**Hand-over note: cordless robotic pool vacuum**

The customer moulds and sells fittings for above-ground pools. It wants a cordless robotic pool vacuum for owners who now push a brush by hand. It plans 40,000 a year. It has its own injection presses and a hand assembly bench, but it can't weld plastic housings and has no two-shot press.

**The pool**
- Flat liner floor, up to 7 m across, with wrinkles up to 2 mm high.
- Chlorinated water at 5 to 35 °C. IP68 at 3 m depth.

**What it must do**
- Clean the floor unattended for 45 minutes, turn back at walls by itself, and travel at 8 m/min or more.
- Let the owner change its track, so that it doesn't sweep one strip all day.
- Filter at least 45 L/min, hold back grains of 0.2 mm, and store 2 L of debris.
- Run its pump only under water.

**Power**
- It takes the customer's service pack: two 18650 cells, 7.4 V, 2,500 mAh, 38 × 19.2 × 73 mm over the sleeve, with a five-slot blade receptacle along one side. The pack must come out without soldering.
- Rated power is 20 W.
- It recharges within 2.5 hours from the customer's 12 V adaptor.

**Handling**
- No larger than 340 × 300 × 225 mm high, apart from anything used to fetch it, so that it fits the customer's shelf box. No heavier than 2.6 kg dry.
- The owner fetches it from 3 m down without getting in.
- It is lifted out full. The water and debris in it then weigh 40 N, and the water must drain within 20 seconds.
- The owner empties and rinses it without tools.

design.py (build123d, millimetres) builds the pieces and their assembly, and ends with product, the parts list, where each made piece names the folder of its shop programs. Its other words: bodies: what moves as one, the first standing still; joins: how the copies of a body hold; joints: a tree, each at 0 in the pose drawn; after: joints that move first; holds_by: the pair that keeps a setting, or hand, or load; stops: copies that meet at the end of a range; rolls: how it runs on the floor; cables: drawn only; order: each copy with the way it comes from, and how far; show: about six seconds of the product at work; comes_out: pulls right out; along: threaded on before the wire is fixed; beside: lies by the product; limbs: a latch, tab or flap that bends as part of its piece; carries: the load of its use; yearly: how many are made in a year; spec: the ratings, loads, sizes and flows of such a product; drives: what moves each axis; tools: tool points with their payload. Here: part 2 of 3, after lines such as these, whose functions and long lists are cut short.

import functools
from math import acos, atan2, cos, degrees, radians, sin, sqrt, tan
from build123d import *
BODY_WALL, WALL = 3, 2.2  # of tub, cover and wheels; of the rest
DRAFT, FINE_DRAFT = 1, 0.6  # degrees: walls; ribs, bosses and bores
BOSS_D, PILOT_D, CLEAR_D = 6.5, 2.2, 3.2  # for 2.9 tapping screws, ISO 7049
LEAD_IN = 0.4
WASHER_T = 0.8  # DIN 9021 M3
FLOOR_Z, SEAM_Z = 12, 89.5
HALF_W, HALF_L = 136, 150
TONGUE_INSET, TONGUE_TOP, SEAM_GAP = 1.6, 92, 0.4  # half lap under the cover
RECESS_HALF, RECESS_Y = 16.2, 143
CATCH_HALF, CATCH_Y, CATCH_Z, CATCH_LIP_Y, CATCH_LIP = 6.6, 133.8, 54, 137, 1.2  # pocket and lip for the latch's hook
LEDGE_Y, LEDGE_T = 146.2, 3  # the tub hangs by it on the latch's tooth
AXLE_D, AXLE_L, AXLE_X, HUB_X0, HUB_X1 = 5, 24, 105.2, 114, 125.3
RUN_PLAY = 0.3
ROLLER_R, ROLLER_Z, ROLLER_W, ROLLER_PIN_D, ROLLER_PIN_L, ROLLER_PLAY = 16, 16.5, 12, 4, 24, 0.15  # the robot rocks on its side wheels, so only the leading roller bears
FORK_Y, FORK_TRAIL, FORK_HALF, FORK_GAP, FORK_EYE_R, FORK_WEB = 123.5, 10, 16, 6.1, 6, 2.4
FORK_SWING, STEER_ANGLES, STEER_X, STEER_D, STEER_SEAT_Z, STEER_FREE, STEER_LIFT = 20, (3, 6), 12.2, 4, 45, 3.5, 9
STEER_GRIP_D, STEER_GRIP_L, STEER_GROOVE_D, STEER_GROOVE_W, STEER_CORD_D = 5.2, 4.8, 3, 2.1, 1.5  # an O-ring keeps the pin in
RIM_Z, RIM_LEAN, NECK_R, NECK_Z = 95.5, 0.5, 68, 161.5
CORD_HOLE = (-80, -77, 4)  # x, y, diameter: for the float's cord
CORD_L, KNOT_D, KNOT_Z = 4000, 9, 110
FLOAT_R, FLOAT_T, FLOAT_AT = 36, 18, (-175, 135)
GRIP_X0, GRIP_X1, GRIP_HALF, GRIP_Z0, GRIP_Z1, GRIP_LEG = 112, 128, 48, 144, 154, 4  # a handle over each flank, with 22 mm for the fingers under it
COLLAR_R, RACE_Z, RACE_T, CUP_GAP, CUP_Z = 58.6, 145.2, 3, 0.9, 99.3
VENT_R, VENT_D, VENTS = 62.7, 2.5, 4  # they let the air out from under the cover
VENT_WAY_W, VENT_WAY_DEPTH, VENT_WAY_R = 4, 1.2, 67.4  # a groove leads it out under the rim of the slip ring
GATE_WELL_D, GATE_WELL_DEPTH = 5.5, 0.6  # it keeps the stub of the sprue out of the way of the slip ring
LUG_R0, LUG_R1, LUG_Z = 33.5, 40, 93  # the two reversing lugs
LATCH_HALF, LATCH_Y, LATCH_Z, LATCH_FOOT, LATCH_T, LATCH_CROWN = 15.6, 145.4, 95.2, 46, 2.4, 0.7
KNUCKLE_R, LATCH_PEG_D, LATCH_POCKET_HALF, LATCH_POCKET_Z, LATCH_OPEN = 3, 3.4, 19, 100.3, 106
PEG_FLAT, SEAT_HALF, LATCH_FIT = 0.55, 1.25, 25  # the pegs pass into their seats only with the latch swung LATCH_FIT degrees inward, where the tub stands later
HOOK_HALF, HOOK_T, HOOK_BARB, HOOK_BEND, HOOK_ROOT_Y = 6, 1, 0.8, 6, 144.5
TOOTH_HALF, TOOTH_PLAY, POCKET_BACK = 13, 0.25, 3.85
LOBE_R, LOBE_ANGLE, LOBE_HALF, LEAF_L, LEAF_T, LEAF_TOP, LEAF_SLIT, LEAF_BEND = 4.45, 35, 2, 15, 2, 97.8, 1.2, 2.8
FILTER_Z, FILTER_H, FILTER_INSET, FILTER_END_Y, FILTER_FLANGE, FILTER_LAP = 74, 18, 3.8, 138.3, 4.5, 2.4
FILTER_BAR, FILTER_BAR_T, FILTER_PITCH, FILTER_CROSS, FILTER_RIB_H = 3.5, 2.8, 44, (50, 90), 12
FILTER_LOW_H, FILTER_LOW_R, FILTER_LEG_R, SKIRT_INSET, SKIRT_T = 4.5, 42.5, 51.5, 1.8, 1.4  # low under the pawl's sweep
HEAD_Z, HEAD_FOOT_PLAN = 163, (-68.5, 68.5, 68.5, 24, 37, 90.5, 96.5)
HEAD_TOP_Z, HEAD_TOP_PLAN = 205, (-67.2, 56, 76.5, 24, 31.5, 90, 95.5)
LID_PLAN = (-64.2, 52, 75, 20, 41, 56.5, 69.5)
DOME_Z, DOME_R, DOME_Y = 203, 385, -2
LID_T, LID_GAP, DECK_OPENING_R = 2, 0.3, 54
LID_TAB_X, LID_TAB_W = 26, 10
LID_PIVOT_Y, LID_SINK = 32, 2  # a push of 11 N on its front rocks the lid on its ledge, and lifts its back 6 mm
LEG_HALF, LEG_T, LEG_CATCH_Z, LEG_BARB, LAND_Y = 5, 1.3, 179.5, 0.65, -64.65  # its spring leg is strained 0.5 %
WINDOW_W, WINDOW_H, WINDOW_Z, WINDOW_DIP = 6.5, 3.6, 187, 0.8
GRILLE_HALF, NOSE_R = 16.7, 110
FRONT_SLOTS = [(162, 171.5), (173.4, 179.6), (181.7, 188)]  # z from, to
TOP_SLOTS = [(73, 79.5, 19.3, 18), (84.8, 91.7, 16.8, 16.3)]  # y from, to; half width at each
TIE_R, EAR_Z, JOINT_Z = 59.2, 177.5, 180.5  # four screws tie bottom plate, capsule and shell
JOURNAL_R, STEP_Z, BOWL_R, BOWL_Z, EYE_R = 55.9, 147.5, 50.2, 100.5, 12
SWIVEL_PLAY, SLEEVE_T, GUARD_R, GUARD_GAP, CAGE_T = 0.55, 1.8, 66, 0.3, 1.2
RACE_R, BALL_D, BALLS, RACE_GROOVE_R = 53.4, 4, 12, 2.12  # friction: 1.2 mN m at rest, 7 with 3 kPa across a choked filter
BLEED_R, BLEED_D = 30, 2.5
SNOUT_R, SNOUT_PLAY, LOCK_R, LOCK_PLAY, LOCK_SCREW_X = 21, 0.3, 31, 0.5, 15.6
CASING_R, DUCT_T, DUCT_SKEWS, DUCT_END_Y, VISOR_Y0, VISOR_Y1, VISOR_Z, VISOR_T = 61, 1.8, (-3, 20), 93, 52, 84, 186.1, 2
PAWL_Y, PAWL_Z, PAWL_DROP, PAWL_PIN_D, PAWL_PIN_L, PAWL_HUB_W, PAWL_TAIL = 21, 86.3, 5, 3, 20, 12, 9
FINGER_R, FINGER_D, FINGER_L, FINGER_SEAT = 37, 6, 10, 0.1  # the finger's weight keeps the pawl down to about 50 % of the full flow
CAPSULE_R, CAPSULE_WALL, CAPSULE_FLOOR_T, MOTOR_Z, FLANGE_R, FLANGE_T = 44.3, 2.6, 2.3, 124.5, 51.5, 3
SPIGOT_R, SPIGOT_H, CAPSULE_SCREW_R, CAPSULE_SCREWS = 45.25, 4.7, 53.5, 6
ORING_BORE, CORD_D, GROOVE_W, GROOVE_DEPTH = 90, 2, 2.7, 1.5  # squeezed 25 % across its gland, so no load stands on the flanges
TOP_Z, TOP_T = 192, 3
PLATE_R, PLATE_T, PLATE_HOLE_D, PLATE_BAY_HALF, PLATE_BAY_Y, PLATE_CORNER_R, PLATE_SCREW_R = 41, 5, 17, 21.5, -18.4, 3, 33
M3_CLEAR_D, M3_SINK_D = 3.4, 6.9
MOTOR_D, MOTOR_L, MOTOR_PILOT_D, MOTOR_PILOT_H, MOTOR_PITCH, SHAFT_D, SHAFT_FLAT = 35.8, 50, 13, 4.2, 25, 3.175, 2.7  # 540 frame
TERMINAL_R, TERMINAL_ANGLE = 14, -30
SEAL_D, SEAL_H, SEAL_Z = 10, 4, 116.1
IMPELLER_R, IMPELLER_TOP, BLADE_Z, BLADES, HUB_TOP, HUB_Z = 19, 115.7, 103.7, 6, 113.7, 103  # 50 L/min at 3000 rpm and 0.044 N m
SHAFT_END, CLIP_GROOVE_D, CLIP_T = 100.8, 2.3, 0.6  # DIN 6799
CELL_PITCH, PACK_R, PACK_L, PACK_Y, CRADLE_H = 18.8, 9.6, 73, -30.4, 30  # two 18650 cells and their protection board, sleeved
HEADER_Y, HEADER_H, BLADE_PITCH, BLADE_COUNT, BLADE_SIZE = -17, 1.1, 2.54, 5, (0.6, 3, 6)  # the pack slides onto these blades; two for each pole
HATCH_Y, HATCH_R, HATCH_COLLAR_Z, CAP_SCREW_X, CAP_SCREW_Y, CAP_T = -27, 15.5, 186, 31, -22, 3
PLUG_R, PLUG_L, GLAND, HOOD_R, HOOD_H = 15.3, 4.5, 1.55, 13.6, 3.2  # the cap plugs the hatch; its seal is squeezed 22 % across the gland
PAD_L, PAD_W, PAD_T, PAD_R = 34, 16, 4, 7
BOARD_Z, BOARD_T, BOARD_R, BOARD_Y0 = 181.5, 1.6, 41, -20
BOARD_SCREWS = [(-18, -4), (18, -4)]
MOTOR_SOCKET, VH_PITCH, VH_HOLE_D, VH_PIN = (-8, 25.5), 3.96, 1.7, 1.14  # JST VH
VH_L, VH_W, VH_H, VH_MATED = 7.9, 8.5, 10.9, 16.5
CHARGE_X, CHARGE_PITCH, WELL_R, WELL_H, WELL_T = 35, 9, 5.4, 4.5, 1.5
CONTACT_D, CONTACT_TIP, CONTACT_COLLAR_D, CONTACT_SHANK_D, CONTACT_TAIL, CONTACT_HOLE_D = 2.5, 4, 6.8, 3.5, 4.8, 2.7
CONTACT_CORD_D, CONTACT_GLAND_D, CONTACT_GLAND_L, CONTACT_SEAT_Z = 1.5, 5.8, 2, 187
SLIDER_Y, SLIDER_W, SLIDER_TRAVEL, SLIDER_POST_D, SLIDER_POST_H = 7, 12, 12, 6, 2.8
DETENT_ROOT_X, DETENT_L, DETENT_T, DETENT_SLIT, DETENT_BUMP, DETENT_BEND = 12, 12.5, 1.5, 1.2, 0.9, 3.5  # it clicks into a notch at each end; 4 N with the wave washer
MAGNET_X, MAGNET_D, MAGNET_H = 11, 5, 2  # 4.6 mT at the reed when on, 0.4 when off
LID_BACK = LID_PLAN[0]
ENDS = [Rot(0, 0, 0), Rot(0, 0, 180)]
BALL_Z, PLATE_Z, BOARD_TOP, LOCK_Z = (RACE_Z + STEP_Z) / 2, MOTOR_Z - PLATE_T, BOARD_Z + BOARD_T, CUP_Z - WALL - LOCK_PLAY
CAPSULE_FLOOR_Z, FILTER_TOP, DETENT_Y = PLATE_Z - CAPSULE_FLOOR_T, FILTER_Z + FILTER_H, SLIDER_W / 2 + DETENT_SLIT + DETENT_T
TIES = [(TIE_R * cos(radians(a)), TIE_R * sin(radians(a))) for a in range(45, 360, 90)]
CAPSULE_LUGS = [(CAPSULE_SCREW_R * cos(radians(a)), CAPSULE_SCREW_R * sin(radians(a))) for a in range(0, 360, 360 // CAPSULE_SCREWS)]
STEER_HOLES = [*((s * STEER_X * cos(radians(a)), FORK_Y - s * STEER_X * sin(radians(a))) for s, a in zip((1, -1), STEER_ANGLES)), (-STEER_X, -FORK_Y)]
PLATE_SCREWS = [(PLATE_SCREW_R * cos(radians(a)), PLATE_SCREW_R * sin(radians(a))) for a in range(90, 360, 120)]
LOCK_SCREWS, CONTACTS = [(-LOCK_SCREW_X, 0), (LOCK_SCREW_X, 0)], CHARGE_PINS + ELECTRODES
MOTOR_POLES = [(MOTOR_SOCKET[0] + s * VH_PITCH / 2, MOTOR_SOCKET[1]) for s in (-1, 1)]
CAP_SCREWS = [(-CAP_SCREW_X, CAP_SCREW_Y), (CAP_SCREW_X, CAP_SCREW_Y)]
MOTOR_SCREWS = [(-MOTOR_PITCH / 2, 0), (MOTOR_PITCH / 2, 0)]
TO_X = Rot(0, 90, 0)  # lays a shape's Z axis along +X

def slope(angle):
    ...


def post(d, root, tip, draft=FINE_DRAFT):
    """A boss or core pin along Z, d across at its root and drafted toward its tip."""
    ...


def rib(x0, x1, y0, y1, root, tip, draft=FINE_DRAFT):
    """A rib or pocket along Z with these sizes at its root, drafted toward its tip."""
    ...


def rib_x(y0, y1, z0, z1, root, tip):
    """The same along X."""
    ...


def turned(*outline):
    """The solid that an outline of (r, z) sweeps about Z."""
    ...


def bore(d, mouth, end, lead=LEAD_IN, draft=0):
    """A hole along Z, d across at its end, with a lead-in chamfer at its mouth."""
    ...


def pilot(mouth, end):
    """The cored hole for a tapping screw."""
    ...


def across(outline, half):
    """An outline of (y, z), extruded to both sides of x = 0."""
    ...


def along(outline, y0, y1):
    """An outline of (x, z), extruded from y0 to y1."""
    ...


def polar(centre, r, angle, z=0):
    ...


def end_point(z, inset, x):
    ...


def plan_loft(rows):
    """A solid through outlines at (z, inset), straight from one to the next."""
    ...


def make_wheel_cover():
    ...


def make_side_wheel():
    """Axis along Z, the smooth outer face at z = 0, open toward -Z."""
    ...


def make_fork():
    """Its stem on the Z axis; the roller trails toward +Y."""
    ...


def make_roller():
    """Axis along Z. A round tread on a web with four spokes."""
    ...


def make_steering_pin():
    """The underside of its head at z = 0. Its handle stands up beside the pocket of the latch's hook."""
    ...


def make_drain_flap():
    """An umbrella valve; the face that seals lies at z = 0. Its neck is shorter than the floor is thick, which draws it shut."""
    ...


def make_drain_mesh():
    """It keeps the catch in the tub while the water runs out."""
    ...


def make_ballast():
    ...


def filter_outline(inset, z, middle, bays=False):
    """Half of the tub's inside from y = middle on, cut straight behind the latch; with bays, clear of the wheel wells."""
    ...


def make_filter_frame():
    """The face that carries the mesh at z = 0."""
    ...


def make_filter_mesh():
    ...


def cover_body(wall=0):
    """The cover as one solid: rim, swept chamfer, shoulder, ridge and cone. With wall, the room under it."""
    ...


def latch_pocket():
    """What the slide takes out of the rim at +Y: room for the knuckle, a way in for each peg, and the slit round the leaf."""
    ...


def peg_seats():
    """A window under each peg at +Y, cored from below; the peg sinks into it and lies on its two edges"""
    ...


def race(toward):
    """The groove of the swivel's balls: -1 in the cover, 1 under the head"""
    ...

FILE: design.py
def cup_outline(wall=0):
    """(r, z) of the cup from the neck down to its floor, wall outside its inner face"""
    lean, ledge, off = slope(FINE_DRAFT), RACE_Z - wall * RACE_T / WALL, CUP_GAP + wall
    (knee_r, knee_z), (floor_r, _) = bowl_outline()[-2:]
    return [(COLLAR_R + wall + (NECK_Z + 1 - ledge) * lean, NECK_Z + 1), (COLLAR_R + wall, ledge), (knee_r + off + (ledge - knee_z) * lean, ledge),
            (knee_r + off, knee_z - 0.5 * off), (floor_r + 0.4 * off, CUP_Z - wall), (0, CUP_Z - wall)]


def skirt():
    """The wall that closes on the filters' flange all round"""
    foot, top = FILTER_TOP + 0.05, 115
    spread = (top - foot) * slope(FINE_DRAFT)
    solid = lambda inset, grow, middle: Solid.make_loft([filter_outline(inset, foot, middle), filter_outline(inset - grow, top, middle)], ruled=True)
    return solid(SKIRT_INSET, spread, 0).cut(solid(SKIRT_INSET + SKIRT_T, -spread, -1))


def cover_grip():
    """The handle at +X: a channel on two legs. Their feet end inside the body, where the room under the cover cuts them off"""
    x0, x1, channel_z = GRIP_X0, GRIP_X1, GRIP_Z0 + BODY_WALL
    with BuildPart() as handle:
        add(along([(x0, GRIP_Z0), (x1 - 1.5, GRIP_Z0 + 0.2), (x1, GRIP_Z0 + 1.7), (x1, GRIP_Z1), (x1 - 2.6, GRIP_Z1), (x1 - 3, channel_z), (x0 + 3, channel_z), (x0 + 2.7, GRIP_Z1), (x0 + 0.1, GRIP_Z1)],
                  1 - GRIP_HALF, GRIP_HALF - 1))
        for side in (1, -1):
            add(rib_x(*sorted((side * (GRIP_HALF - GRIP_LEG), side * GRIP_HALF)), RIM_Z + 0.5, GRIP_Z1 - 0.3, x0 + 0.4, x1 - 0.4))
    return handle.part


def make_cover():
    leg_z = FILTER_Z + FILTER_RIB_H + 0.05
    with BuildPart() as room:
        add(cover_body(BODY_WALL))
        with Locations(*ENDS):  # walls behind the latch pockets
            add(rib(-LATCH_POCKET_HALF - 2, LATCH_POCKET_HALF + 2, LATCH_Y - POCKET_BACK - LEAF_T, HALF_L + 5, SEAM_Z + SEAM_GAP, 112, -FINE_DRAFT), mode=Mode.SUBTRACT)
            add(skirt(), mode=Mode.SUBTRACT)
    with BuildPart() as rebate:
        add(plan_loft([(SEAM_Z, TONGUE_INSET - 0.3), (TONGUE_TOP, TONGUE_INSET - 0.2)]))
        Box(2 * (LATCH_POCKET_HALF + WALL), 2 * HALF_L + 10, 2 * NECK_Z, mode=Mode.SUBTRACT)
    with BuildPart() as cup:
        add(turned((0, NECK_Z + 1), *cup_outline(WALL)))
        Box(2 * HALF_W, 2 * HALF_L, 2 * (NECK_Z - 1), mode=Mode.INTERSECT)
        with PolarLocations(0, 4):  # legs that hold the filters down in the middle
            add([rib(FILTER_LEG_R - 0.7, FILTER_LEG_R + 0.7, -3.5, 3.5, leg_z, 113, -FINE_DRAFT), rib(FILTER_LEG_R - 6, FILTER_LEG_R, -0.7, 0.7, leg_z, 113, -FINE_DRAFT)])
        with Locations(*ENDS):  # reversing lugs
            add(rib(FINGER_D / 2 + 0.3, FINGER_D / 2 + 2.3, -LUG_R1, -LUG_R0, LUG_Z, CUP_Z - 0.5, -FINE_DRAFT))
    with BuildPart() as cover:
        add(cover_body())
        with Locations(*ENDS):
            add(cover_grip())
        add(room.part, mode=Mode.SUBTRACT)
        add(rebate.part, mode=Mode.SUBTRACT)
        add(cup.part)
        add([turned((0, NECK_Z + 1), *cup_outline()), race(-1), bore(2 * COLLAR_R, NECK_Z, NECK_Z - 1, 0.8), bore(2 * (SNOUT_R + SNOUT_PLAY), CUP_Z - WALL, CUP_Z)], mode=Mode.SUBTRACT)
        with PolarLocations(VENT_R, VENTS, 45):
            add(post(VENT_D, NECK_Z, NECK_Z - 2 * BODY_WALL, 0), mode=Mode.SUBTRACT)
            add(rib(-VENT_WAY_W / 2, VENT_WAY_R - VENT_R, -VENT_WAY_W / 2, VENT_WAY_W / 2, NECK_Z, NECK_Z - VENT_WAY_DEPTH, DRAFT), mode=Mode.SUBTRACT)
        with Locations((VENT_R, 0)):
            add(post(GATE_WELL_D, NECK_Z, NECK_Z - GATE_WELL_DEPTH, DRAFT), mode=Mode.SUBTRACT)
        with Locations(*ENDS):
            add([latch_pocket(), *peg_seats()], mode=Mode.SUBTRACT)
        with Locations(CORD_HOLE[:2]):
            add(post(CORD_HOLE[2], RIM_Z, NECK_Z, 0), mode=Mode.SUBTRACT)
    return cover.part


def make_float():
    """A ring of closed foam, to be caught with the pool's hook."""
    with BuildPart() as ring:
        Torus(FLOAT_R, FLOAT_T / 2)
    return ring.part


def make_latch():
    """Its pivot on the X axis; the outer face follows the tub's wall."""
    face = lambda z: (end_point(z, 0, 0).Y - LATCH_Y, z - LATCH_Z)
    (top_y, _), (foot_y, foot_z) = face(SEAM_Z), face(LATCH_FOOT)
    lobe = polar((0, 0), LOBE_R - 1, radians(180 - LOBE_ANGLE))
    with BuildPart() as peg:
        with BuildSketch(Plane.YZ):
            Circle(LATCH_PEG_D / 2)
            with Locations(Rot(0, 0, LATCH_FIT) * Pos(0, LATCH_PEG_D / 2)):
                Rectangle(LATCH_PEG_D, 2 * PEG_FLAT, mode=Mode.SUBTRACT)
        extrude(amount=(LATCH_POCKET_HALF - LATCH_HALF + 0.7) / 2, both=True)
    with BuildPart() as latch:
        with BuildSketch(Plane.YZ) as section:
            with BuildLine():
                back = ThreePointArc((0, KNUCKLE_R), (-KNUCKLE_R, 0), (-0.1, -KNUCKLE_R))
                front = SagittaArc((foot_y, foot_z), face(SEAM_Z), -LATCH_CROWN)
                Polyline(back @ 1, (top_y - LATCH_T, -KNUCKLE_R - 0.1), (top_y - LATCH_T, SEAM_Z - LATCH_Z), (foot_y - LATCH_T, foot_z), front @ 0)
                Polyline(front @ 1, (top_y, KNUCKLE_R + 0.1), back @ 0)
            make_face()
            fillet(section.vertices().filter_by(lambda v: v.X > top_y - 0.1 and v.Y > 0), 1.6)
        extrude(amount=LATCH_HALF, both=True)
        fillet(latch.edges().filter_by(Axis.Y).group_by(Axis.Z)[0], 1.5)
        # a groove cores the knuckle out
        add(across([(-KNUCKLE_R - 1, -KNUCKLE_R - 1), (top_y - LATCH_T, -KNUCKLE_R - 1), (top_y - LATCH_T, KNUCKLE_R - 1.6), (-KNUCKLE_R - 1, KNUCKLE_R - 1.5)], LATCH_HALF - 2), mode=Mode.SUBTRACT)
        for side in (1, -1):
            add(peg.part.moved(Pos(side * (LATCH_HALF + LATCH_POCKET_HALF - 1.3) / 2, 0)))
        # the lobe that holds it open
        with BuildSketch(Plane.YZ):
            with Locations(lobe):
                Circle(1)
            Polygon((lobe.X, lobe.Y + 0.95), (lobe.X - 0.6, lobe.Y - 0.8), (-1, -1), (top_y - 1, -1.1), (top_y - 1, KNUCKLE_R - 0.5), (0, KNUCKLE_R - 0.02), align=None)
        extrude(amount=LOBE_HALF, both=True)
        # the tooth goes under the tub's ledge and carries the tub
        tip, seat = RECESS_Y + 0.6 - LATCH_Y, SEAM_Z - LEDGE_T - TOOTH_PLAY - LATCH_Z
        add(across([(top_y - 1.5, seat + 0.05), (tip + 0.6, seat), (tip, seat - 0.5), (tip, seat - 2), (top_y - 1.5, seat - 2.6)], TOOTH_HALF))
        # the spring hook only keeps the latch shut
        y, z = CATCH_LIP_Y - LATCH_Y, CATCH_Z - CATCH_LIP - 0.1 - LATCH_Z
        root = foot_y - LATCH_T + 1
        hook = [(root, z + 0.05), (y - 0.05, z), (y - 0.45, z + HOOK_BARB), (y - 1, z + HOOK_BARB), (y - 2.6, z - 0.2), (y - 2.6, z - HOOK_T + 0.15), (root, z - HOOK_T)]
        add(across(hook, HOOK_HALF))
    return latch.part


# ================================================================ head, outside
def drop_wire(z, tail_y, tail_r, shoulder_r, leave, corner_x, corner_y, tip_y, inset=0):
    """A drop shape: tail, shoulders and flanks are arcs that run into each other; the nose is a flat arc."""
    tail, turn = (0, tail_y + tail_r), radians(-45)
    shoulder = tuple(polar(tail, tail_r - shoulder_r, turn))
    a, mid, b = (polar(shoulder, shoulder_r - inset, angle, z) for angle in (turn, 0, radians(leave)))
    corner = Vector(corner_x - 0.95 * inset, corner_y - 0.7 * inset, z)
    flank = Edge.make_tangent_arc(b, Vector(-sin(radians(leave)), cos(radians(leave))), corner)
    flip = lambda p: Vector(-p.X, p.Y, z)
    arcs = [(flip(a), (0, tail_y + inset, z), a), (a, mid, b), (b, flank @ 0.5, corner), (corner, (0, tip_y - inset, z), flip(corner)), (flip(corner), flip(flank @ 0.5), flip(b)), (flip(b), flip(mid), flip(a))]
    return Wire([Edge.make_three_point_arc(*arc) for arc in arcs])


def head_prism(inset=0, z0=HEAD_Z, z1=HEAD_TOP_Z):
    plan = lambda z: (p + (q - p) * (z - HEAD_Z) / (HEAD_TOP_Z - HEAD_Z) for p, q in zip(HEAD_FOOT_PLAN, HEAD_TOP_PLAN))
    return Solid.make_loft([drop_wire(z, *plan(z), inset) for z in (z0, z1)], ruled=True)


def lid_prism(inset=0):
    return Solid.extrude(Face(drop_wire(EAR_Z, *LID_PLAN, inset)), (0, 0, 35))


def dome(under=0):
    return Solid.make_sphere(DOME_R - under, Plane((0, DOME_Y, DOME_Z - DOME_R), x_dir=(0, 0, -1), z_dir=(1, 0, 0)))


def dome_z(x, y, under=0):
    return DOME_Z - DOME_R + sqrt((DOME_R - under) ** 2 - x * x - (y - DOME_Y) ** 2)


def ledge(under, step_y):
    """What lies this far under the dome; ahead of step_y it is sunk, so that the lid can rock."""
    with BuildPart() as below:
        add(rib(-2 * NECK_R, 2 * NECK_R, -2 * NECK_R, 2 * NECK_R, HEAD_Z - 2, DOME_Z + 1, 0))
        add(dome(under), mode=Mode.INTERSECT)
        with BuildPart(mode=Mode.SUBTRACT):
            add(rib(-3 * NECK_R, 3 * NECK_R, step_y, 3 * NECK_R, HEAD_Z - 3, DOME_Z + 2, 0))
            add(dome(under + LID_SINK), mode=Mode.SUBTRACT)
    return below.part


def window_outline():
    half, foot = WINDOW_W / 2, WINDOW_Z - WINDOW_H / 2
    return [(-half, foot + WINDOW_H), (-half, foot + WINDOW_DIP / 2), (-half / 2, foot + WINDOW_DIP / 2), (0, foot - WINDOW_DIP / 2), (half / 2, foot + WINDOW_DIP / 2), (half, foot + WINDOW_DIP / 2), (half, foot + WINDOW_H)]


def make_head_shell():
    with BuildPart() as deck:  # the ledge under the lid
        add(lid_prism(-LID_GAP - WALL - 0.4))
        add(ledge(2 * LID_T + 0.2, LID_PIVOT_Y - WALL), mode=Mode.SUBTRACT)
        add(rib(-LID_TAB_X - 8, LID_TAB_X + 8, 30, 90, HEAD_Z, DOME_Z + 10, 0), mode=Mode.SUBTRACT)
    with BuildPart() as room:
        add(head_prism(WALL, HEAD_Z - 1))
        add(dome(WALL), mode=Mode.INTERSECT)
        add(deck.part, mode=Mode.SUBTRACT)
        # land round the window; the lid's barb catches under it
        add(rib(-LEG_HALF - 1, LEG_HALF + 1, -75, LAND_Y - 0.1, LEG_CATCH_Z + 0.1, DOME_Z, -FINE_DRAFT), mode=Mode.SUBTRACT)
        with Locations(*TIES):
            add(post(BOSS_D, JOINT_Z, DOME_Z, -FINE_DRAFT), mode=Mode.SUBTRACT)
    with BuildPart() as recess:
        add(lid_prism(-LID_GAP))
        with BuildPart(mode=Mode.SUBTRACT):
            add(ledge(LID_T, LID_PIVOT_Y))
            # opening over the capsule, open toward the lid's tabs and its catch
            add(post(2 * DECK_OPENING_R, JOINT_Z + 9, HEAD_TOP_Z, 0), mode=Mode.SUBTRACT)
            add(rib(-LID_TAB_X - 7, LID_TAB_X + 7, 0, 90, JOINT_Z + 8, HEAD_TOP_Z, 0), mode=Mode.SUBTRACT)
            add(rib(-LEG_HALF - 0.6, LEG_HALF + 0.6, -75, 0, WINDOW_Z + 5, HEAD_TOP_Z, 0), mode=Mode.SUBTRACT)
    with BuildPart() as shell:
        add(head_prism())
        add(dome(), mode=Mode.INTERSECT)
        fillet(shell.edges().filter_by(lambda e: e.center().Y > 85 and abs(e.center().X) > 30 and e.bounding_box().size.Z > 20), 2.5)
        fillet(shell.faces().sort_by(Axis.Z)[-1].edges(), 2)
        add([room.part, recess.part], mode=Mode.SUBTRACT)
        with Locations(*TIES):
            add(pilot(JOINT_Z, JOINT_Z + 11), mode=Mode.SUBTRACT)
        # outlet grille: three slots in the nose, two in the top
        for z0, z1 in FRONT_SLOTS:
            add(across([(90, z0), (102, z0), (102, z1), (90, z1)], GRILLE_HALF), mode=Mode.SUBTRACT)
        with BuildSketch(Plane.XY.offset(FRONT_SLOTS[-1][1])):
            for y0, y1, half0, half1 in TOP_SLOTS:
                sag = lambda half: half * half / (2 * NOSE_R)
                with BuildLine():
                    back = ThreePointArc((-half0, y0 - sag(half0)), (0, y0), (half0, y0 - sag(half0)))
                    front = ThreePointArc((half1, y1 - sag(half1)), (0, y1), (-half1, y1 - sag(half1)))
                    Line(back @ 1, front @ 0)
                    Line(front @ 1, back @ 0)
                make_face()
        extrude(amount=15, dir=(0, 0, 1), mode=Mode.SUBTRACT)
        add(along(window_outline(), LID_BACK - 7, LID_BACK + 1), mode=Mode.SUBTRACT)
    return shell.part


def make_lid():
    with BuildPart() as tabs:  # they go under the shell's top
        for x in (-LID_TAB_X, LID_TAB_X):
            add(rib(x - LID_TAB_W / 2, x + LID_TAB_W / 2, 59, 80, EAR_Z, DOME_Z, 0))
        add(lid_prism(-2.8), mode=Mode.INTERSECT)
        add(dome(WALL + 0.15), mode=Mode.INTERSECT)
        with BuildPart():
            for x in (-LID_TAB_X, LID_TAB_X):
                add(rib(x - LID_TAB_W / 2, x + LID_TAB_W / 2, 59, 80, EAR_Z, DOME_Z, 0))
            add(lid_prism(0.05), mode=Mode.INTERSECT)
            add(dome(1), mode=Mode.INTERSECT)
        with BuildPart():  # a shoulder on each keeps the lid back, and its barb under the land
            for x in (-LID_TAB_X, LID_TAB_X):
                add(rib(x - LID_TAB_W / 2, x + LID_TAB_W / 2, 59, 80, EAR_Z, DOME_Z, 0))
            add(lid_prism(0.1 - LID_GAP), mode=Mode.INTERSECT)
            add(dome(1.7), mode=Mode.INTERSECT)
        add(dome(WALL + 1.7), mode=Mode.SUBTRACT)
    with BuildPart() as lid:
        add(lid_prism())
        add(dome(), mode=Mode.INTERSECT)
        fillet(lid.faces().sort_by(Axis.Z)[-1].edges(), 0.5)
        add(dome(LID_T), mode=Mode.SUBTRACT)
        add(tabs.part)
        # spring leg behind the window; the ramp on its barb lets go at 3 N, and the capsule's flange stops it 1.7 further in
        y, root, tip = LAND_Y + 0.7, dome_z(0, LID_BACK, LID_T), LAND_Y - LEG_BARB
        add(across([(y + 0.15, root + 1), (y, LEG_CATCH_Z + 0.65), (tip, LEG_CATCH_Z - 0.7), (tip, LEG_CATCH_Z - 1.2), (y + 0.1, LEG_CATCH_Z - 4), (y + LEG_T - 0.2, LEG_CATCH_Z - 4),
                    (y + LEG_T + 0.15, root - 1), (y + LEG_T + 0.45, root - 0.1), (y + LEG_T + 1.3, root + 0.5), (y + LEG_T + 1.3, root + 1)], LEG_HALF))
    return lid.part


# ================================================================ head, inside
def bowl_outline(wall=0):
    """(r, z) of the bottom plate's bowl from the deck down to its floor, wall inside the outer face."""
    lean = slope(FINE_DRAFT)
    knee, step = BOWL_Z + 12, STEP_Z + wall * RACE_T / WALL
    return [(JOURNAL_R - wall, HEAD_Z + wall), (JOURNAL_R - wall - (HEAD_Z - STEP_Z) * lean, step), (BOWL_R - wall, step),
            (BOWL_R - wall - (STEP_Z - knee) * lean, knee + 0.4 * wall), (BOWL_R - 11.5 - 0.4 * wall, BOWL_Z + wall)]


def duct(grow=0, draft=0, y0=30):
    """The way from the casing to the grille, grown by so much to each side at the deck; draft widens it upward."""
    def outline(z):
        more = grow + (z - HEAD_Z - WALL) * slope(draft)
        edge = lambda side, skew, y: (side * (GRILLE_HALF + more / cos(radians(skew))) - (DUCT_END_Y - y) * slope(skew), y, z)
        return Wire.make_polygon([edge(side, skew, y) for side, skew in zip((1, -1), DUCT_SKEWS) for y in (y0, 100)[::side]])
    return Solid.make_loft([outline(HEAD_Z + 1), outline(TOP_Z)], ruled=True)


def under_visor(lift=0):
    """All that lies under the duct's roof, or under a line so far above it."""
    return across([(0, HEAD_Z), (0, EAR_Z + lift), (VISOR_Y0, EAR_Z + lift), (VISOR_Y1, VISOR_Z + lift), (101, VISOR_Z + lift), (101, HEAD_Z)], NECK_R)


def make_bottom_plate():
    deck_top = HEAD_Z + WALL
    casing_inside = post(2 * (CASING_R - DUCT_T), HEAD_Z, TOP_Z, -FINE_DRAFT)
    with BuildPart() as nozzle:  # a round casing and two skewed walls send all the water to the grille: the jet leaves askew and turns the head
        add(duct(DUCT_T, -FINE_DRAFT))
        add(under_visor(-0.05), mode=Mode.INTERSECT)
        add(head_prism(WALL + 0.35), mode=Mode.INTERSECT)
        add(post(2 * CASING_R, deck_top - 1, EAR_Z - 0.05))
        add([casing_inside, duct(0, FINE_DRAFT)], mode=Mode.SUBTRACT)
    with BuildPart() as plate:
        # deck: it closes the shell from below, with a lip under the grille
        add(head_prism(WALL + 0.2, HEAD_Z, deck_top))
        with BuildPart():
            add(head_prism(0.2, HEAD_Z, deck_top))
            add(rib(0.3 - GRILLE_HALF, GRILLE_HALF - 0.3, 85, 105, HEAD_Z - 1, deck_top + 1, 0), mode=Mode.INTERSECT)
        add(nozzle.part)
        # bowl, and the snout with a pilot and two bosses for the locking plate
        add(turned((0, HEAD_Z), *bowl_outline(), (SNOUT_R - 2.05, BOWL_Z), (SNOUT_R - 2.1, BOWL_Z - 0.9), (EYE_R + 2.1, BOWL_Z - 0.9), (EYE_R + 2, LOCK_Z), (0, LOCK_Z)))
        with Locations(*LOCK_SCREWS):
            add(post(BOSS_D, BOWL_Z, LOCK_Z))
        add(turned((0, deck_top), *bowl_outline(WALL), (0, BOWL_Z + WALL)), mode=Mode.SUBTRACT)
        add(post(2 * EYE_R, BOWL_Z + WALL, LOCK_Z, -FINE_DRAFT), mode=Mode.SUBTRACT)
        with Locations(*LOCK_SCREWS):
            add(pilot(LOCK_Z, BOWL_Z + WALL), mode=Mode.SUBTRACT)
        with PolarLocations(BLEED_R, 2):
            add(post(BLEED_D, BOWL_Z, BOWL_Z + WALL, 0), mode=Mode.SUBTRACT)
        # hollow posts for the four screws
        with Locations(*TIES):
            add(post(9.4, deck_top - 1, EAR_Z))
            add(post(6.3, HEAD_Z, EAR_Z - 2.5), mode=Mode.SUBTRACT)
            add(post(CLEAR_D, HEAD_Z, EAR_Z, 0), mode=Mode.SUBTRACT)
        # fins that centre the capsule and take the swirl out of the water
        with PolarLocations(0, 4, 45):
            add(Solid.make_loft([Wire.make_polygon([(r0, -t, z), (r1, -t, z), (r1, t, z), (r0, t, z)])
                                 for r0, r1, t, z in ((CAPSULE_R + 0.3, CAPSULE_R + 0.8, 0.95, BOWL_Z + 8), (CAPSULE_R + 0.4, BOWL_R - 1.2, 0.88, BOWL_Z + 13), (CAPSULE_R + 0.8, BOWL_R - 1.2, 0.5, STEP_Z + RACE_T))], ruled=True))
        add(race(1), mode=Mode.SUBTRACT)
    return plate.part


def make_slip_ring():
    """Its foot is the cage of the balls, its sleeve takes a knock on the head, and its rim keeps grit out of the neck."""
    r1, cage0, cage1 = COLLAR_R - SWIVEL_PLAY, BALL_Z - CAGE_T / 2, BALL_Z + CAGE_T / 2
    r0, rim0, rim1, lean = r1 - SLEEVE_T, NECK_Z + GUARD_GAP, HEAD_Z - GUARD_GAP, (HEAD_Z - RACE_Z) * slope(FINE_DRAFT)
    with BuildPart() as ring:
        with BuildSketch(Plane.XZ):
            Polygon((BOWL_R + CUP_GAP + 0.4, cage0), (r0, cage0), (r0 + 0.1, RACE_Z), (r1 - LEAD_IN, RACE_Z), (r1, RACE_Z + LEAD_IN), (r1 + lean, rim0), (GUARD_R, rim0), (GUARD_R, rim1),
                    (r0 + lean, rim1), (r0, cage1), (BOWL_R + CUP_GAP + 0.4, cage1), align=None)
        revolve(axis=Axis.Z)
        with BuildSketch(Plane.XY.offset(rim0)):  # windows behind the rim
            Circle(GUARD_R - 2.2)
            Circle(COLLAR_R + 1, mode=Mode.SUBTRACT)
            with PolarLocations(GUARD_R - 4, BALLS):
                Rectangle(10, 5, mode=Mode.SUBTRACT)
        extrude(amount=rim1 - rim0, mode=Mode.SUBTRACT)
        with BuildSketch(Plane.XY.offset(cage0)):
            with PolarLocations(RACE_R - 1, BALLS, 180 / BALLS):
                SlotCenterToCenter(2, BALL_D + RUN_PLAY)
        extrude(amount=CAGE_T, mode=Mode.SUBTRACT)
    return ring.part

def make_locking_plate():
    """It keeps the head in the cover, closes the cup round the snout, and carries the pawl."""
    under, hub_half = LOCK_Z - WALL, PAWL_HUB_W / 2 + RUN_PLAY
    with BuildPart() as plate:
        with BuildSketch(Plane.XZ):
            Polygon((EYE_R + 0.8, under), (LOCK_R, under), (LOCK_R, LOCK_Z), (SNOUT_R, LOCK_Z), (SNOUT_R - 0.04, BOWL_Z - LEAD_IN), (SNOUT_R - LEAD_IN, BOWL_Z), (SNOUT_R - 1.7, BOWL_Z),
                    (SNOUT_R - 2, BOWL_Z - 0.3), (SNOUT_R - 2.04, LOCK_Z), (EYE_R, LOCK_Z), (EYE_R, under + 0.8), align=None)
        revolve(axis=Axis.Z)
        with Locations(*LOCK_SCREWS):
            add(post(CLEAR_D, under, LOCK_Z, 0), mode=Mode.SUBTRACT)
        for side in (1, -1):
            add(rib(*sorted((side * (hub_half - 0.1), side * (hub_half + 3.3))), PAWL_Y - 4.2, PAWL_Y + 4.2, under + 0.5, PAWL_Z - 3.8))
        add(bore(PAWL_PIN_D - 0.06, hub_half + 3.3, -hub_half - 4).moved(Pos(0, PAWL_Y, PAWL_Z) * TO_X), mode=Mode.SUBTRACT)
    return plate.part


def make_pawl():
    """Its pivot on the X axis, drawn level, as it stands when the flow has lifted it. The arm under the inlet is its vane."""
    tip, head_room, half = -PAWL_Y - FINGER_R, LOCK_Z - WALL - PAWL_Z, PAWL_HUB_W / 2
    with BuildPart() as pawl:
        with BuildSketch():
            Polygon((-2.5, PAWL_TAIL + 1), (-half + 0.5, 0), (-half + 0.5, -PAWL_Y), (-3, tip), (3, tip), (half - 0.5, -PAWL_Y), (half - 0.5, 0), (2.5, PAWL_TAIL + 1), align=None)
        extrude(amount=WALL / 2, both=True)
        Cylinder(3.5, PAWL_HUB_W, rotation=(0, 90, 0))
        add(rib(-0.9, 0.9, tip + 2, -2, 0.5, 3.2))
        with Locations((0, tip)):  # seat of the steel finger
            add(post(FINGER_D + 3.6, -WALL / 2, 4.8))
            add(bore(FINGER_D - 0.08, 4.8, FINGER_SEAT), mode=Mode.SUBTRACT)
        # stops against the locking plate: one when lifted, the tail when fallen
        add(rib(-1.2, 1.2, -PAWL_Y - LOCK_R + 1.5, -PAWL_Y - LOCK_R + 5, 0.5, head_room))
        add(rib(-1.2, 1.2, PAWL_TAIL - 3, PAWL_TAIL + 0.1, 0.5, (head_room - PAWL_TAIL * sin(radians(PAWL_DROP))) / cos(radians(PAWL_DROP))))
        add(bore(PAWL_PIN_D + 0.2, half, -half, draft=FINE_DRAFT).moved(TO_X), mode=Mode.SUBTRACT)
    return pawl.part


def make_capsule():
    inner, pilot_z, rim_r = CAPSULE_R - CAPSULE_WALL, SEAL_Z + SEAL_H, CAPSULE_R + (EAR_Z - CAPSULE_FLOOR_Z) * slope(FINE_DRAFT)
    spigot_top, collar_r, collar_top = JOINT_Z + SPIGOT_H, PLATE_HOLE_D / 2 - 0.1, MOTOR_Z - 0.3
    with BuildPart() as visor:  # the duct's roof: it keeps the pump's pressure from the lid and from the slots in the top
        add(duct(DUCT_T + 0.1, y0=VISOR_Y0))
        add(across([(0, EAR_Z), (0, JOINT_Z), (VISOR_Y0 + 2, JOINT_Z), (VISOR_Y1, VISOR_Z + VISOR_T), (101, VISOR_Z + VISOR_T), (101, EAR_Z)], NECK_R), mode=Mode.INTERSECT)
        add(head_prism(WALL + 0.35), mode=Mode.INTERSECT)
    with BuildPart() as capsule:
        with BuildSketch(Plane.XY.offset(EAR_Z)):  # the flange closes the pump's casing
            Circle(CASING_R)
            with Locations(*TIES):
                Circle(4)
                Circle(CLEAR_D / 2, mode=Mode.SUBTRACT)
        extrude(amount=FLANGE_T)
        add(visor.part)
        with BuildPart(mode=Mode.SUBTRACT):
            add(duct(DUCT_T + 0.1, y0=VISOR_Y0))
            add(under_visor(), mode=Mode.INTERSECT)
        # the cup, its spigot, the neck for the shaft seal and the collar that centres the motor
        add(turned((0, SEAL_Z - 1.6), (7.2, SEAL_Z - 1.6), (7.3, CAPSULE_FLOOR_Z), (CAPSULE_R - 1.5, CAPSULE_FLOOR_Z), (CAPSULE_R, CAPSULE_FLOOR_Z + 1.5),
                   (rim_r, EAR_Z), (SPIGOT_R, JOINT_Z), (SPIGOT_R, spigot_top - 1), (SPIGOT_R - 0.5, spigot_top), (0, spigot_top)))
        add(turned((0, SEAL_Z), (SEAL_D / 2 - 0.12, SEAL_Z), (SEAL_D / 2 - 0.12, pilot_z - LEAD_IN), (SEAL_D / 2 + LEAD_IN, pilot_z), (MOTOR_PILOT_D / 2 + 0.05, pilot_z), (MOTOR_PILOT_D / 2 + 0.1, collar_top - LEAD_IN),
                   (MOTOR_PILOT_D / 2 + 0.5, collar_top), (collar_r - LEAD_IN, collar_top), (collar_r - 0.05, collar_top - LEAD_IN), (collar_r, PLATE_Z), (inner, PLATE_Z), (inner + 0.7, spigot_top), (0, spigot_top)), mode=Mode.SUBTRACT)
        add(post(5, SEAL_Z - 2, SEAL_Z, 0), mode=Mode.SUBTRACT)
        with Locations(*PLATE_SCREWS):  # blind bosses: only the shaft passes through the floor
            add(post(BOSS_D, CAPSULE_FLOOR_Z + 0.5, PLATE_Z - 11))
            add(pilot(PLATE_Z, PLATE_Z - 9), mode=Mode.SUBTRACT)
        with Locations(*CAPSULE_LUGS):
            add(post(BOSS_D, EAR_Z + 0.5, EAR_Z - 6))
            add(pilot(JOINT_Z, EAR_Z - 4.5), mode=Mode.SUBTRACT)
        # cradle of the battery pack; its front shields the pack from the motor
        end, front = CELL_PITCH / 2 + PACK_R + 0.05, PACK_Y + PACK_R + 0.05
        for side in (1, -1):
            add(rib(*sorted((side * end, side * (end + 1.9))), PACK_Y - 7.5, front + 1.9, PLATE_Z - 0.5, PLATE_Z + CRADLE_H))
        add(rib(-end - 1, end + 1, front, front + 1.9, PLATE_Z - 0.5, PLATE_Z + CRADLE_H))
    return capsule.part


def motor_plate_outline():
    with BuildSketch() as plate:
        Circle(PLATE_R)
        with Locations((0, PLATE_BAY_Y)):
            Rectangle(2 * PLATE_BAY_HALF, PLATE_R, align=(Align.CENTER, Align.MAX), mode=Mode.SUBTRACT)
        fillet(plate.vertices().filter_by(lambda v: v.Y < PLATE_BAY_Y - 1), PLATE_CORNER_R)
        fillet(plate.vertices().filter_by(lambda v: abs(v.Y - PLATE_BAY_Y) < 0.01), 1)
    return plate.sketch


def make_motor_plate():
    with BuildPart() as plate:
        with BuildSketch():
            add(motor_plate_outline())
            Circle(PLATE_HOLE_D / 2, mode=Mode.SUBTRACT)
            with Locations(*PLATE_SCREWS):
                Circle(M3_CLEAR_D / 2, mode=Mode.SUBTRACT)
        extrude(amount=PLATE_T)
        with Locations(Plane.XY.reverse()):
            with Locations(*MOTOR_SCREWS):
                CounterSinkHole(M3_CLEAR_D / 2, M3_SINK_D / 2, counter_sink_angle=90)
    return plate.part


def hatch_face(r):
    with BuildSketch() as hatch:
        with Locations((0, HATCH_Y)):
            SlotCenterToCenter(CELL_PITCH, 2 * r)
    return hatch.sketch


def well_face(r):
    """The charging well: one end is round and one square, so the plug goes in one way only."""
    with BuildSketch() as well:
        SlotCenterToCenter(CHARGE_PITCH, 2 * r, rotation=90)
        with Locations((0, r / 2 + CHARGE_PITCH / 4)):
            RectangleRounded(2 * r, r + CHARGE_PITCH / 2, r - WELL_R + WELL_T + 0.5)
    return well.sketch


def detent_cam(y, rise):
    """The switch's bump, or a notch for it, standing on the line y."""
    return [(-rise - 0.4, y), (-0.3, y + rise), (0.3, y + rise), (rise + 0.4, y), (rise + 0.4, y - 0.5), (-rise - 0.4, y - 0.5)]


def make_capsule_top():
    inner, gland, under = SPIGOT_R + 0.2, SPIGOT_R + GROOVE_DEPTH, TOP_Z - TOP_T
    with BuildPart() as top:
        with BuildSketch(Plane.XY.offset(JOINT_Z)):
            Circle(FLANGE_R)
            with Locations(*CAPSULE_LUGS):
                Circle(3.8)
                Circle(CLEAR_D / 2, mode=Mode.SUBTRACT)
        extrude(amount=FLANGE_T)
        add(post(2 * (gland + CAPSULE_WALL), JOINT_Z + 1, TOP_Z, DRAFT))
        add(turned((0, JOINT_Z), (gland + 0.35, JOINT_Z), (gland, JOINT_Z + 0.5), (gland, JOINT_Z + GROOVE_W), (inner + 0.05, JOINT_Z + GROOVE_W), (inner - 0.07, under - 1), (inner - 1, under), (0, under)), mode=Mode.SUBTRACT)
        # battery hatch: its collar, bore and gland, and the bosses of its inserts
        with BuildSketch(Plane.XY.offset(under + 1)):
            add(hatch_face(PLUG_R + GLAND + 1.6))
        extrude(amount=HATCH_COLLAR_Z - under - 1)
        with BuildSketch(Plane.XY.offset(TOP_Z)):
            add(hatch_face(HATCH_R + 0.1))
        extrude(amount=HATCH_COLLAR_Z - TOP_Z, taper=FINE_DRAFT, mode=Mode.SUBTRACT)
        with BuildSketch(Plane.XY.offset(TOP_Z)):
            add(hatch_face(PLUG_R + GLAND))
        extrude(amount=-GROOVE_W, mode=Mode.SUBTRACT)
        with Locations(*CAP_SCREWS):
            add(post(8, under + 1, TOP_Z - 7.5))
            add(post(4, TOP_Z, TOP_Z - 5.8), mode=Mode.SUBTRACT)
        # the board hangs on two bosses and on the four contacts
        with Locations(*BOARD_SCREWS):
            add(post(BOSS_D, under + 1, BOARD_TOP))
            add(pilot(BOARD_TOP, TOP_Z - 1.8), mode=Mode.SUBTRACT)
        with BuildSketch(Plane.XY.offset(TOP_Z)):
            with Locations((CHARGE_X, 0)):
                add(well_face(WELL_R))
        extrude(amount=WELL_H, taper=FINE_DRAFT)
        with BuildSketch(Plane.XY.offset(TOP_Z + WELL_H)):
            with Locations((CHARGE_X, 0)):
                add(well_face(WELL_R - WELL_T))
        extrude(amount=-WELL_H, taper=FINE_DRAFT, mode=Mode.SUBTRACT)
        with Locations(*CONTACTS):
            add(post(CONTACT_SHANK_D + 4, under + 1, BOARD_TOP + 0.1))
            add([bore(CONTACT_GLAND_D, TOP_Z, TOP_Z - CONTACT_GLAND_L, 0.2), bore(CONTACT_SHANK_D - 0.04, TOP_Z - CONTACT_GLAND_L, CONTACT_SEAT_Z, 0.2),
                 post(CONTACT_SHANK_D + 0.3, BOARD_TOP, CONTACT_SEAT_Z, DRAFT)], mode=Mode.SUBTRACT)
        # post and rails of the switch slider, and a notch for each end of its travel
        with Locations((0, SLIDER_Y)):
            add([post(SLIDER_POST_D, under + 1, TOP_Z + SLIDER_POST_H, 0), post(SLIDER_POST_D, under + 1, under - 3.5)])
            add(pilot(TOP_Z + SLIDER_POST_H, under - 2), mode=Mode.SUBTRACT)
            add([rib(-22, 27, y0, y1, TOP_Z - 0.5, TOP_Z + WALL) for y0, y1 in ((-SLIDER_W / 2 - 1.7, -SLIDER_W / 2 - 0.1), (DETENT_Y + 0.1, DETENT_Y + 2.2))])
        with BuildSketch(Plane.XY.offset(TOP_Z)):
            with Locations(*((DETENT_ROOT_X - DETENT_L + x, SLIDER_Y) for x in (0, SLIDER_TRAVEL))):
                Polygon(*detent_cam(DETENT_Y + 0.1, DETENT_BUMP), align=None)
        extrude(amount=WALL, dir=(0, 0, 1), mode=Mode.SUBTRACT)
    return top.part


def make_battery_cap():
    """The face that rests on the capsule's top at z = 0."""
    with BuildPart() as cap:
        with BuildSketch():
            add(hatch_face(PLUG_R + GLAND + 2.4))
            with Locations((0, CAP_SCREW_Y)):
                SlotCenterToCenter(2 * CAP_SCREW_X, 9)
            with Locations(*CAP_SCREWS):
                Circle(M3_CLEAR_D / 2, mode=Mode.SUBTRACT)
        extrude(amount=CAP_T)
        # the plug that the seal grips
        with BuildSketch():
            add(hatch_face(PLUG_R))
        extrude(amount=-PLUG_L, taper=FINE_DRAFT)
        chamfer(cap.faces().sort_by(Axis.Z)[0].edges(), 0.6)
        # a hood over the pack, with the pad in it and a grip on it
        with BuildSketch():
            add(hatch_face(HOOD_R + WALL))
        extrude(amount=HOOD_H + 2, taper=DRAFT)
        with BuildSketch(Plane.XY.offset(-PLUG_L)):
            add(hatch_face(HOOD_R))
        extrude(amount=PLUG_L + HOOD_H, taper=DRAFT, mode=Mode.SUBTRACT)
        add(rib(-14, 14, HATCH_Y - 0.8, HATCH_Y + 0.8, HOOD_H + 1, HOOD_H + 3.6, DRAFT))
    return cap.part


def make_battery_seal():
    """Its middle plane at z = 0."""
    with BuildPart() as seal:
        with BuildSketch(Plane.YZ):
            with Locations((HATCH_Y + PLUG_R + GLAND / 2, 0)):
                Circle(CORD_D / 2)
        extrude(amount=CELL_PITCH / 2, both=True)
        revolve(seal.faces().sort_by(Axis.X)[0], Axis((-CELL_PITCH / 2, HATCH_Y, 0), (0, 0, 1)), 180)
        add(seal.part.rotate(Axis((0, HATCH_Y, 0), (0, 0, 1)), 180))
    return seal.part


def make_battery_pad():
    with BuildPart() as pad:
        with BuildSketch():
            RectangleRounded(PAD_L, PAD_W, PAD_R)
        extrude(amount=PAD_T)
    return pad.part


def make_charging_cap():
    """Its rim at z = 0. It grips the outside of the well."""
    with BuildPart() as cap:
        with BuildSketch():
            add(well_face(WELL_R + 1.3))
        extrude(amount=WELL_H + 1)
        with BuildSketch(Plane.XY.offset(WELL_H - 0.3)):
            with Locations((0, CHARGE_PITCH / 2 + WELL_R + 2)):
                RectangleRounded(6, 9, 2)
        extrude(amount=1.3)
        with BuildSketch():
            add(well_face(WELL_R - 0.25))
        extrude(amount=WELL_H - 0.5, mode=Mode.SUBTRACT)
    return cap.part


def contact_profile(tail_d=CONTACT_D):
    """(r, z) of a charging pin or an electrode, the underside of its collar at z = 0. The tail has an M2.5 thread; the shank's knurl is drawn plain"""
    r, tail, shank, collar, seat = CONTACT_D / 2, tail_d / 2, CONTACT_SHANK_D / 2, CONTACT_COLLAR_D / 2, BOARD_TOP - TOP_Z
    return [(0, seat - CONTACT_TAIL), (tail - 0.2, seat - CONTACT_TAIL), (tail, seat - CONTACT_TAIL + 0.3), (tail, seat), (shank - 0.15, seat), (shank, seat + 0.4), (shank, 0),
            (collar, 0), (collar, 1), (r, 1), (r, CONTACT_TIP - 0.4), (r - 0.4, CONTACT_TIP), (0, CONTACT_TIP)]


def make_charging_pin():
    with BuildPart() as pin:
        with BuildSketch(Plane.XZ):
            Polygon(*contact_profile(), align=None)
        revolve(axis=Axis.Z)
    return pin.part


def make_electrode():
    return make_charging_pin()


def make_switch_slider():
    """Switched off: the post stands at the origin, at one end of the slot."""
    tip = DETENT_ROOT_X - DETENT_L - 1.6
    with BuildPart() as slider:
        with BuildSketch():
            with Locations((-3, (DETENT_Y - SLIDER_W / 2) / 2)):
                RectangleRounded(38, DETENT_Y + SLIDER_W / 2, 2)
            # a slit frees the detent's finger
            Polygon((DETENT_ROOT_X, SLIDER_W / 2), (DETENT_ROOT_X, DETENT_Y - DETENT_T), (tip, DETENT_Y - DETENT_T), (tip, DETENT_Y + 1), (tip - DETENT_SLIT, DETENT_Y + 1), (tip - DETENT_SLIT, SLIDER_W / 2),
                    align=None, mode=Mode.SUBTRACT)
            with Locations((DETENT_ROOT_X - DETENT_L, 0)):
                Polygon(*detent_cam(DETENT_Y, DETENT_BUMP)[::-1], align=None)
            with Locations((-SLIDER_TRAVEL / 2, 0)):
                SlotCenterToCenter(SLIDER_TRAVEL - 0.2, SLIDER_POST_D + 0.25, mode=Mode.SUBTRACT)
        extrude(amount=WALL)
        add(rib(-21, -18.8, -5, 5, 1, 6.5, DRAFT))
        # the magnet is potted in from below
        with Locations((MAGNET_X, 0)):
            add(post(MAGNET_D + 3, 1, MAGNET_H + 1.5))
            add(bore(MAGNET_D + 0.15, 0, MAGNET_H + 0.2), mode=Mode.SUBTRACT)
    return slider.part


def make_impeller():
    """It turns clockwise from above, so that the motor's starting kick helps the head past its lug."""
    with BuildPart() as impeller:
        with BuildSketch(Plane.XY.offset(IMPELLER_TOP - 0.5)):
            with BuildLine():
                blade = ThreePointArc((10, 0), polar((0, 0), 13.2, radians(25)), polar((0, 0), IMPELLER_R - 1.5, radians(50)))
            SlotArc(blade, 1.8)
        blade = extrude(amount=BLADE_Z - IMPELLER_TOP + 0.5, taper=DRAFT, mode=Mode.PRIVATE)
        with PolarLocations(0, BLADES):
            add(blade)
        # back disc, dished round the seal's neck, and hub
        dish = [(0, HUB_TOP), (8.2, HUB_TOP), (11, IMPELLER_TOP)]
        add(turned(*dish, (0, IMPELLER_TOP)), mode=Mode.SUBTRACT)
        add(turned(*dish, (IMPELLER_R, IMPELLER_TOP), (IMPELLER_R, IMPELLER_TOP - 2), (12, IMPELLER_TOP - 2), (9.2, HUB_TOP - 2), (3.9, HUB_TOP - 2), (3.7, HUB_Z), (0, HUB_Z)))
        with BuildSketch(Plane.XY.offset(HUB_Z)):
            Circle(SHAFT_D / 2 - 0.02)
            with Locations((SHAFT_FLAT - SHAFT_D / 2, 0)):
                Rectangle(2, 4, align=(Align.MIN, Align.CENTER), mode=Mode.SUBTRACT)
        extrude(amount=HUB_TOP - HUB_Z, mode=Mode.SUBTRACT)
        add(bore(2, HUB_TOP, HUB_TOP - 1.2, 0.9), mode=Mode.SUBTRACT)
    return impeller.part


def make_board():
    with BuildPart() as board:
        with BuildSketch():
            Circle(BOARD_R)
            split(bisect_by=Plane.XZ.offset(-BOARD_Y0), keep=Keep.BOTTOM)
            for places, d in ((BOARD_SCREWS, CLEAR_D), (CONTACTS, CONTACT_HOLE_D), (MOTOR_POLES, VH_HOLE_D)):
                with Locations(*places):
                    Circle(d / 2, mode=Mode.SUBTRACT)
        extrude(amount=BOARD_T)
    return board.part


# ================================================================ bought parts
def make_motor_case():
    """540 frame: the mounting face at z = 0, the shaft toward -Z."""
    r = MOTOR_D / 2
    with BuildPart() as case:
        add(turned((1.65, -MOTOR_PILOT_H), (MOTOR_PILOT_D / 2 - 0.5, -MOTOR_PILOT_H), (MOTOR_PILOT_D / 2, 0.5 - MOTOR_PILOT_H), (MOTOR_PILOT_D / 2, 0), (r - 1, 0), (r, 1), (r, MOTOR_L), (5, MOTOR_L), (5, MOTOR_L + 3.5),
                   (1.65, MOTOR_L + 3.5), (1.65, MOTOR_L - 2), (r - 1.2, MOTOR_L - 2), (r - 1.2, 36), (12, 36), (12, 8), (r - 1.2, 8), (r - 1.2, 3), (1.65, 3)))
        with Locations(*MOTOR_SCREWS):
            add(post(3, 0, 3, 0), mode=Mode.SUBTRACT)
        with PolarLocations(TERMINAL_R, 2, TERMINAL_ANGLE):
            add(rib(-0.25, 0.25, -1.9, 1.9, MOTOR_L - 0.5, MOTOR_L + 5, 0))
    return case.part


def make_motor_rotor():
    r, end = SHAFT_D / 2, SHAFT_END - MOTOR_Z
    with BuildPart() as rotor:
        add(turned((0, end), (r - 0.3, end), (r, end + 0.3), (r, 3.2), (3, 3.2), (3, 6), (8, 6), (9, 11), (11.5, 11), (11.5, 33), (9, 33), (8, 38), (4, 38), (4, MOTOR_L - 2.2), (r, MOTOR_L - 2.2), (r, MOTOR_L + 4), (0, MOTOR_L + 4)))
        add(rib(SHAFT_FLAT - r, 3, -3, 3, end, HUB_TOP - 0.7 - MOTOR_Z, 0), mode=Mode.SUBTRACT)
        with Locations((0, 0, HUB_Z - MOTOR_Z)):
            add(turned((CLIP_GROOVE_D / 2, 0), (3, 0), (3, -CLIP_T - 0.04), (CLIP_GROOVE_D / 2, -CLIP_T - 0.04)), mode=Mode.SUBTRACT)
    return rotor.part


def make_shaft_seal():
    r, lip = SEAL_D / 2, SHAFT_D / 2 - 0.1
    with BuildPart() as seal:
        add(turned((r, SEAL_H), (lip, SEAL_H), (lip, SEAL_H - 0.5), (2.2, 2.4), (lip, 1.2), (lip, 0.6), (2.5, 0.6), (3, 2.5), (3.9, 2.5), (3.9, 0), (r - 0.3, 0), (r, 0.3)))
    return seal.part


def make_battery_pack():
    """With the receptacle that reaches over the board, and a ribbon loop to pull it out by."""
    nose_z, nose_y, (blade_t, blade_w, blade_h) = BOARD_TOP + HEADER_H + 0.3 - PLATE_Z, HEADER_Y - PACK_Y, BLADE_SIZE
    with BuildPart() as pack:
        with BuildSketch():
            SlotCenterToCenter(CELL_PITCH, 2 * PACK_R)
        extrude(amount=PACK_L)
        fillet(pack.edges().filter_by(Plane.XY), 1)
        add(rib(-8, 8, PACK_R - 2, nose_y + 3, nose_z, PACK_L, 0))
        with Locations((0, nose_y, nose_z)):
            with GridLocations(BLADE_PITCH, 0, BLADE_COUNT, 1):
                Box(blade_t - 0.02, blade_w - 0.02, 2 * blade_h, mode=Mode.SUBTRACT)
        with BuildSketch(Plane.XZ.offset(-nose_y - 2)):
            with Locations((0, PACK_L + 1)):
                SlotOverall(26, 2.4)
                SlotOverall(25.4, 1.8, mode=Mode.SUBTRACT)
        extrude(amount=6)
    return pack.part


def make_battery_socket():
    """A blade header that stands on the board: its seat at z = 0."""
    with BuildPart() as socket:
        Box(BLADE_COUNT * BLADE_PITCH + 1, 4.6, HEADER_H, align=(Align.CENTER, Align.CENTER, Align.MIN))
        with Locations((0, 0, HEADER_H)):
            with GridLocations(BLADE_PITCH, 0, BLADE_COUNT, 1):
                Box(*BLADE_SIZE, align=(Align.CENTER, Align.CENTER, Align.MIN))
    return socket.part


def make_motor_socket():
    """A JST header that hangs under the board: its seat at z = 0."""
    with BuildPart() as socket:
        add(rib(-VH_L / 2, VH_L / 2, -VH_W / 2, VH_W / 2, 0, -2.5, 0))
        add(rib(1 - VH_L / 2, VH_L / 2 - 1, -VH_W / 2, 0.9 - VH_W / 2, -2, -VH_H, 0))
        with GridLocations(VH_PITCH, 0, 2, 1):
            add(post(VH_PIN, -2, -VH_H, 0))
    return socket.part


def make_motor_plug():
    """Its keyed plug, in the socket's coordinates."""
    with BuildPart() as plug:
        add(rib(-VH_L / 2, VH_L / 2, 1 - VH_W / 2, VH_W / 2, -2.5, -VH_MATED, 0))
        with GridLocations(VH_PITCH, 0, 2, 1):
            add(post(VH_PIN - 0.02, -2.5, -VH_H - 0.5, 0), mode=Mode.SUBTRACT)
    return plug.part


def make_knot():
    """The stopper knot in the end of the float's cord."""
    with BuildPart() as knot:
        Sphere(KNOT_D / 2)
        Cylinder(CORD_HOLE[2] / 2, KNOT_D, mode=Mode.SUBTRACT)
    return knot.part


def make_sunk_screw(length):
    """ISO 10642 M3: the top of its head at z = 0."""
    with BuildPart() as screw:
        add(turned((0, -length), (1.2, -length), (1.5, 0.3 - length), (1.5, -1.86), (3.36, 0), (0, 0)))
        with BuildSketch():
            RegularPolygon(1, 6, major_radius=False)
        extrude(amount=-1.3, mode=Mode.SUBTRACT)
    return screw.part


def make_nut():
    """ISO 4032 M2.5"""
    with BuildPart() as nut:
        with BuildSketch():
            RegularPolygon(2.5, 6, major_radius=False)
            Circle(CONTACT_D / 2, mode=Mode.SUBTRACT)
        extrude(amount=2)
    return nut.part


def make_e_clip():
    with BuildPart() as clip:
        with BuildSketch():
            Circle(3)
            Circle(CLIP_GROOVE_D / 2, mode=Mode.SUBTRACT)
            Rectangle(4, 1.94, align=(Align.MIN, Align.CENTER), mode=Mode.SUBTRACT)
        extrude(amount=CLIP_T)
    return clip.part


def make_ball():
    with BuildPart() as ball:
        Sphere(BALL_D / 2)
    return ball.part


def make_screw(d, length, head_d, point):
    """A pan head with a cross recess; the shank points to -Z."""
    with BuildPart() as screw:
        add(turned((0, -length), (point[0] / 2, -length), (d / 2, point[1] - length), (d / 2, 0), (head_d / 2, 0), (head_d / 2, 1.3), (2.3, 2), (1.7, 2.4), (0, 2.4)))
        with PolarLocations(0, 2, 0, 180):
            add(across([(-1.5, 2.5), (-0.5, 0.9), (0.5, 0.9), (1.5, 2.5)], 0.35), mode=Mode.SUBTRACT)
    return screw.part


def make_tapping_screw(length):
    return make_screw(2.9, length, 5.5, (0.6, 2.3))


def make_machine_screw(length):
    return make_screw(3, length, 5.6, (2.3, 0.35))


def make_ring(inner, outer, height):
    with BuildPart() as ring:
        add(turned((inner / 2, 0), (outer / 2, 0), (outer / 2, height), (inner / 2, height)))
    return ring.part


def make_pin(d, length, edge):
    with BuildPart() as pin:
        Cylinder(d / 2, length, align=(Align.CENTER, Align.CENTER, Align.MIN))
        chamfer(pin.edges().filter_by(GeomType.CIRCLE), edge)
    return pin.part


def make_o_ring(inner, cord):
    with BuildPart() as ring:
        Torus((inner + cord) / 2, cord / 2)
    return ring.part


# ================================================================ assembly
DOWN = Rot(180, 0, 0)
FORK_PLACES = [Pos(0, FORK_Y) * Rot(0, 0, -STEER_ANGLES[0]), ENDS[1] * Pos(0, FORK_Y)]
STEER_PINS = [STEER_HOLES[0], STEER_HOLES[-1]]

if __name__ == "__main__":
    wheel_cover, side_wheel, fork, roller, latch = make_wheel_cover(), make_side_wheel(), make_fork(), make_roller(), make_latch()
    drain_flap, drain_mesh, ballast, filter_frame, filter_mesh = make_drain_flap(), make_drain_mesh(), make_ballast(), make_filter_frame(), make_filter_mesh()
    charging_pin, electrode, ball, steering_pin, nut = make_charging_pin(), make_electrode(), make_ball(), make_steering_pin(), make_nut()
    axle, roller_pin = make_pin(AXLE_D, AXLE_L, 0.5), make_pin(ROLLER_PIN_D, ROLLER_PIN_L, 0.4)
    short_screw, screw, long_screw = (make_tapping_screw(length) for length in (8, 9.5, 13))
    motor_screw, cap_screw = make_sunk_screw(8), make_machine_screw(8)
    washer, insert = make_ring(CLEAR_D, 9, WASHER_T), make_ring(3, 4, -4)
    steering_ring, contact_ring = make_o_ring(STEER_GROOVE_D, STEER_CORD_D), make_o_ring(CONTACT_SHANK_D, CONTACT_CORD_D)
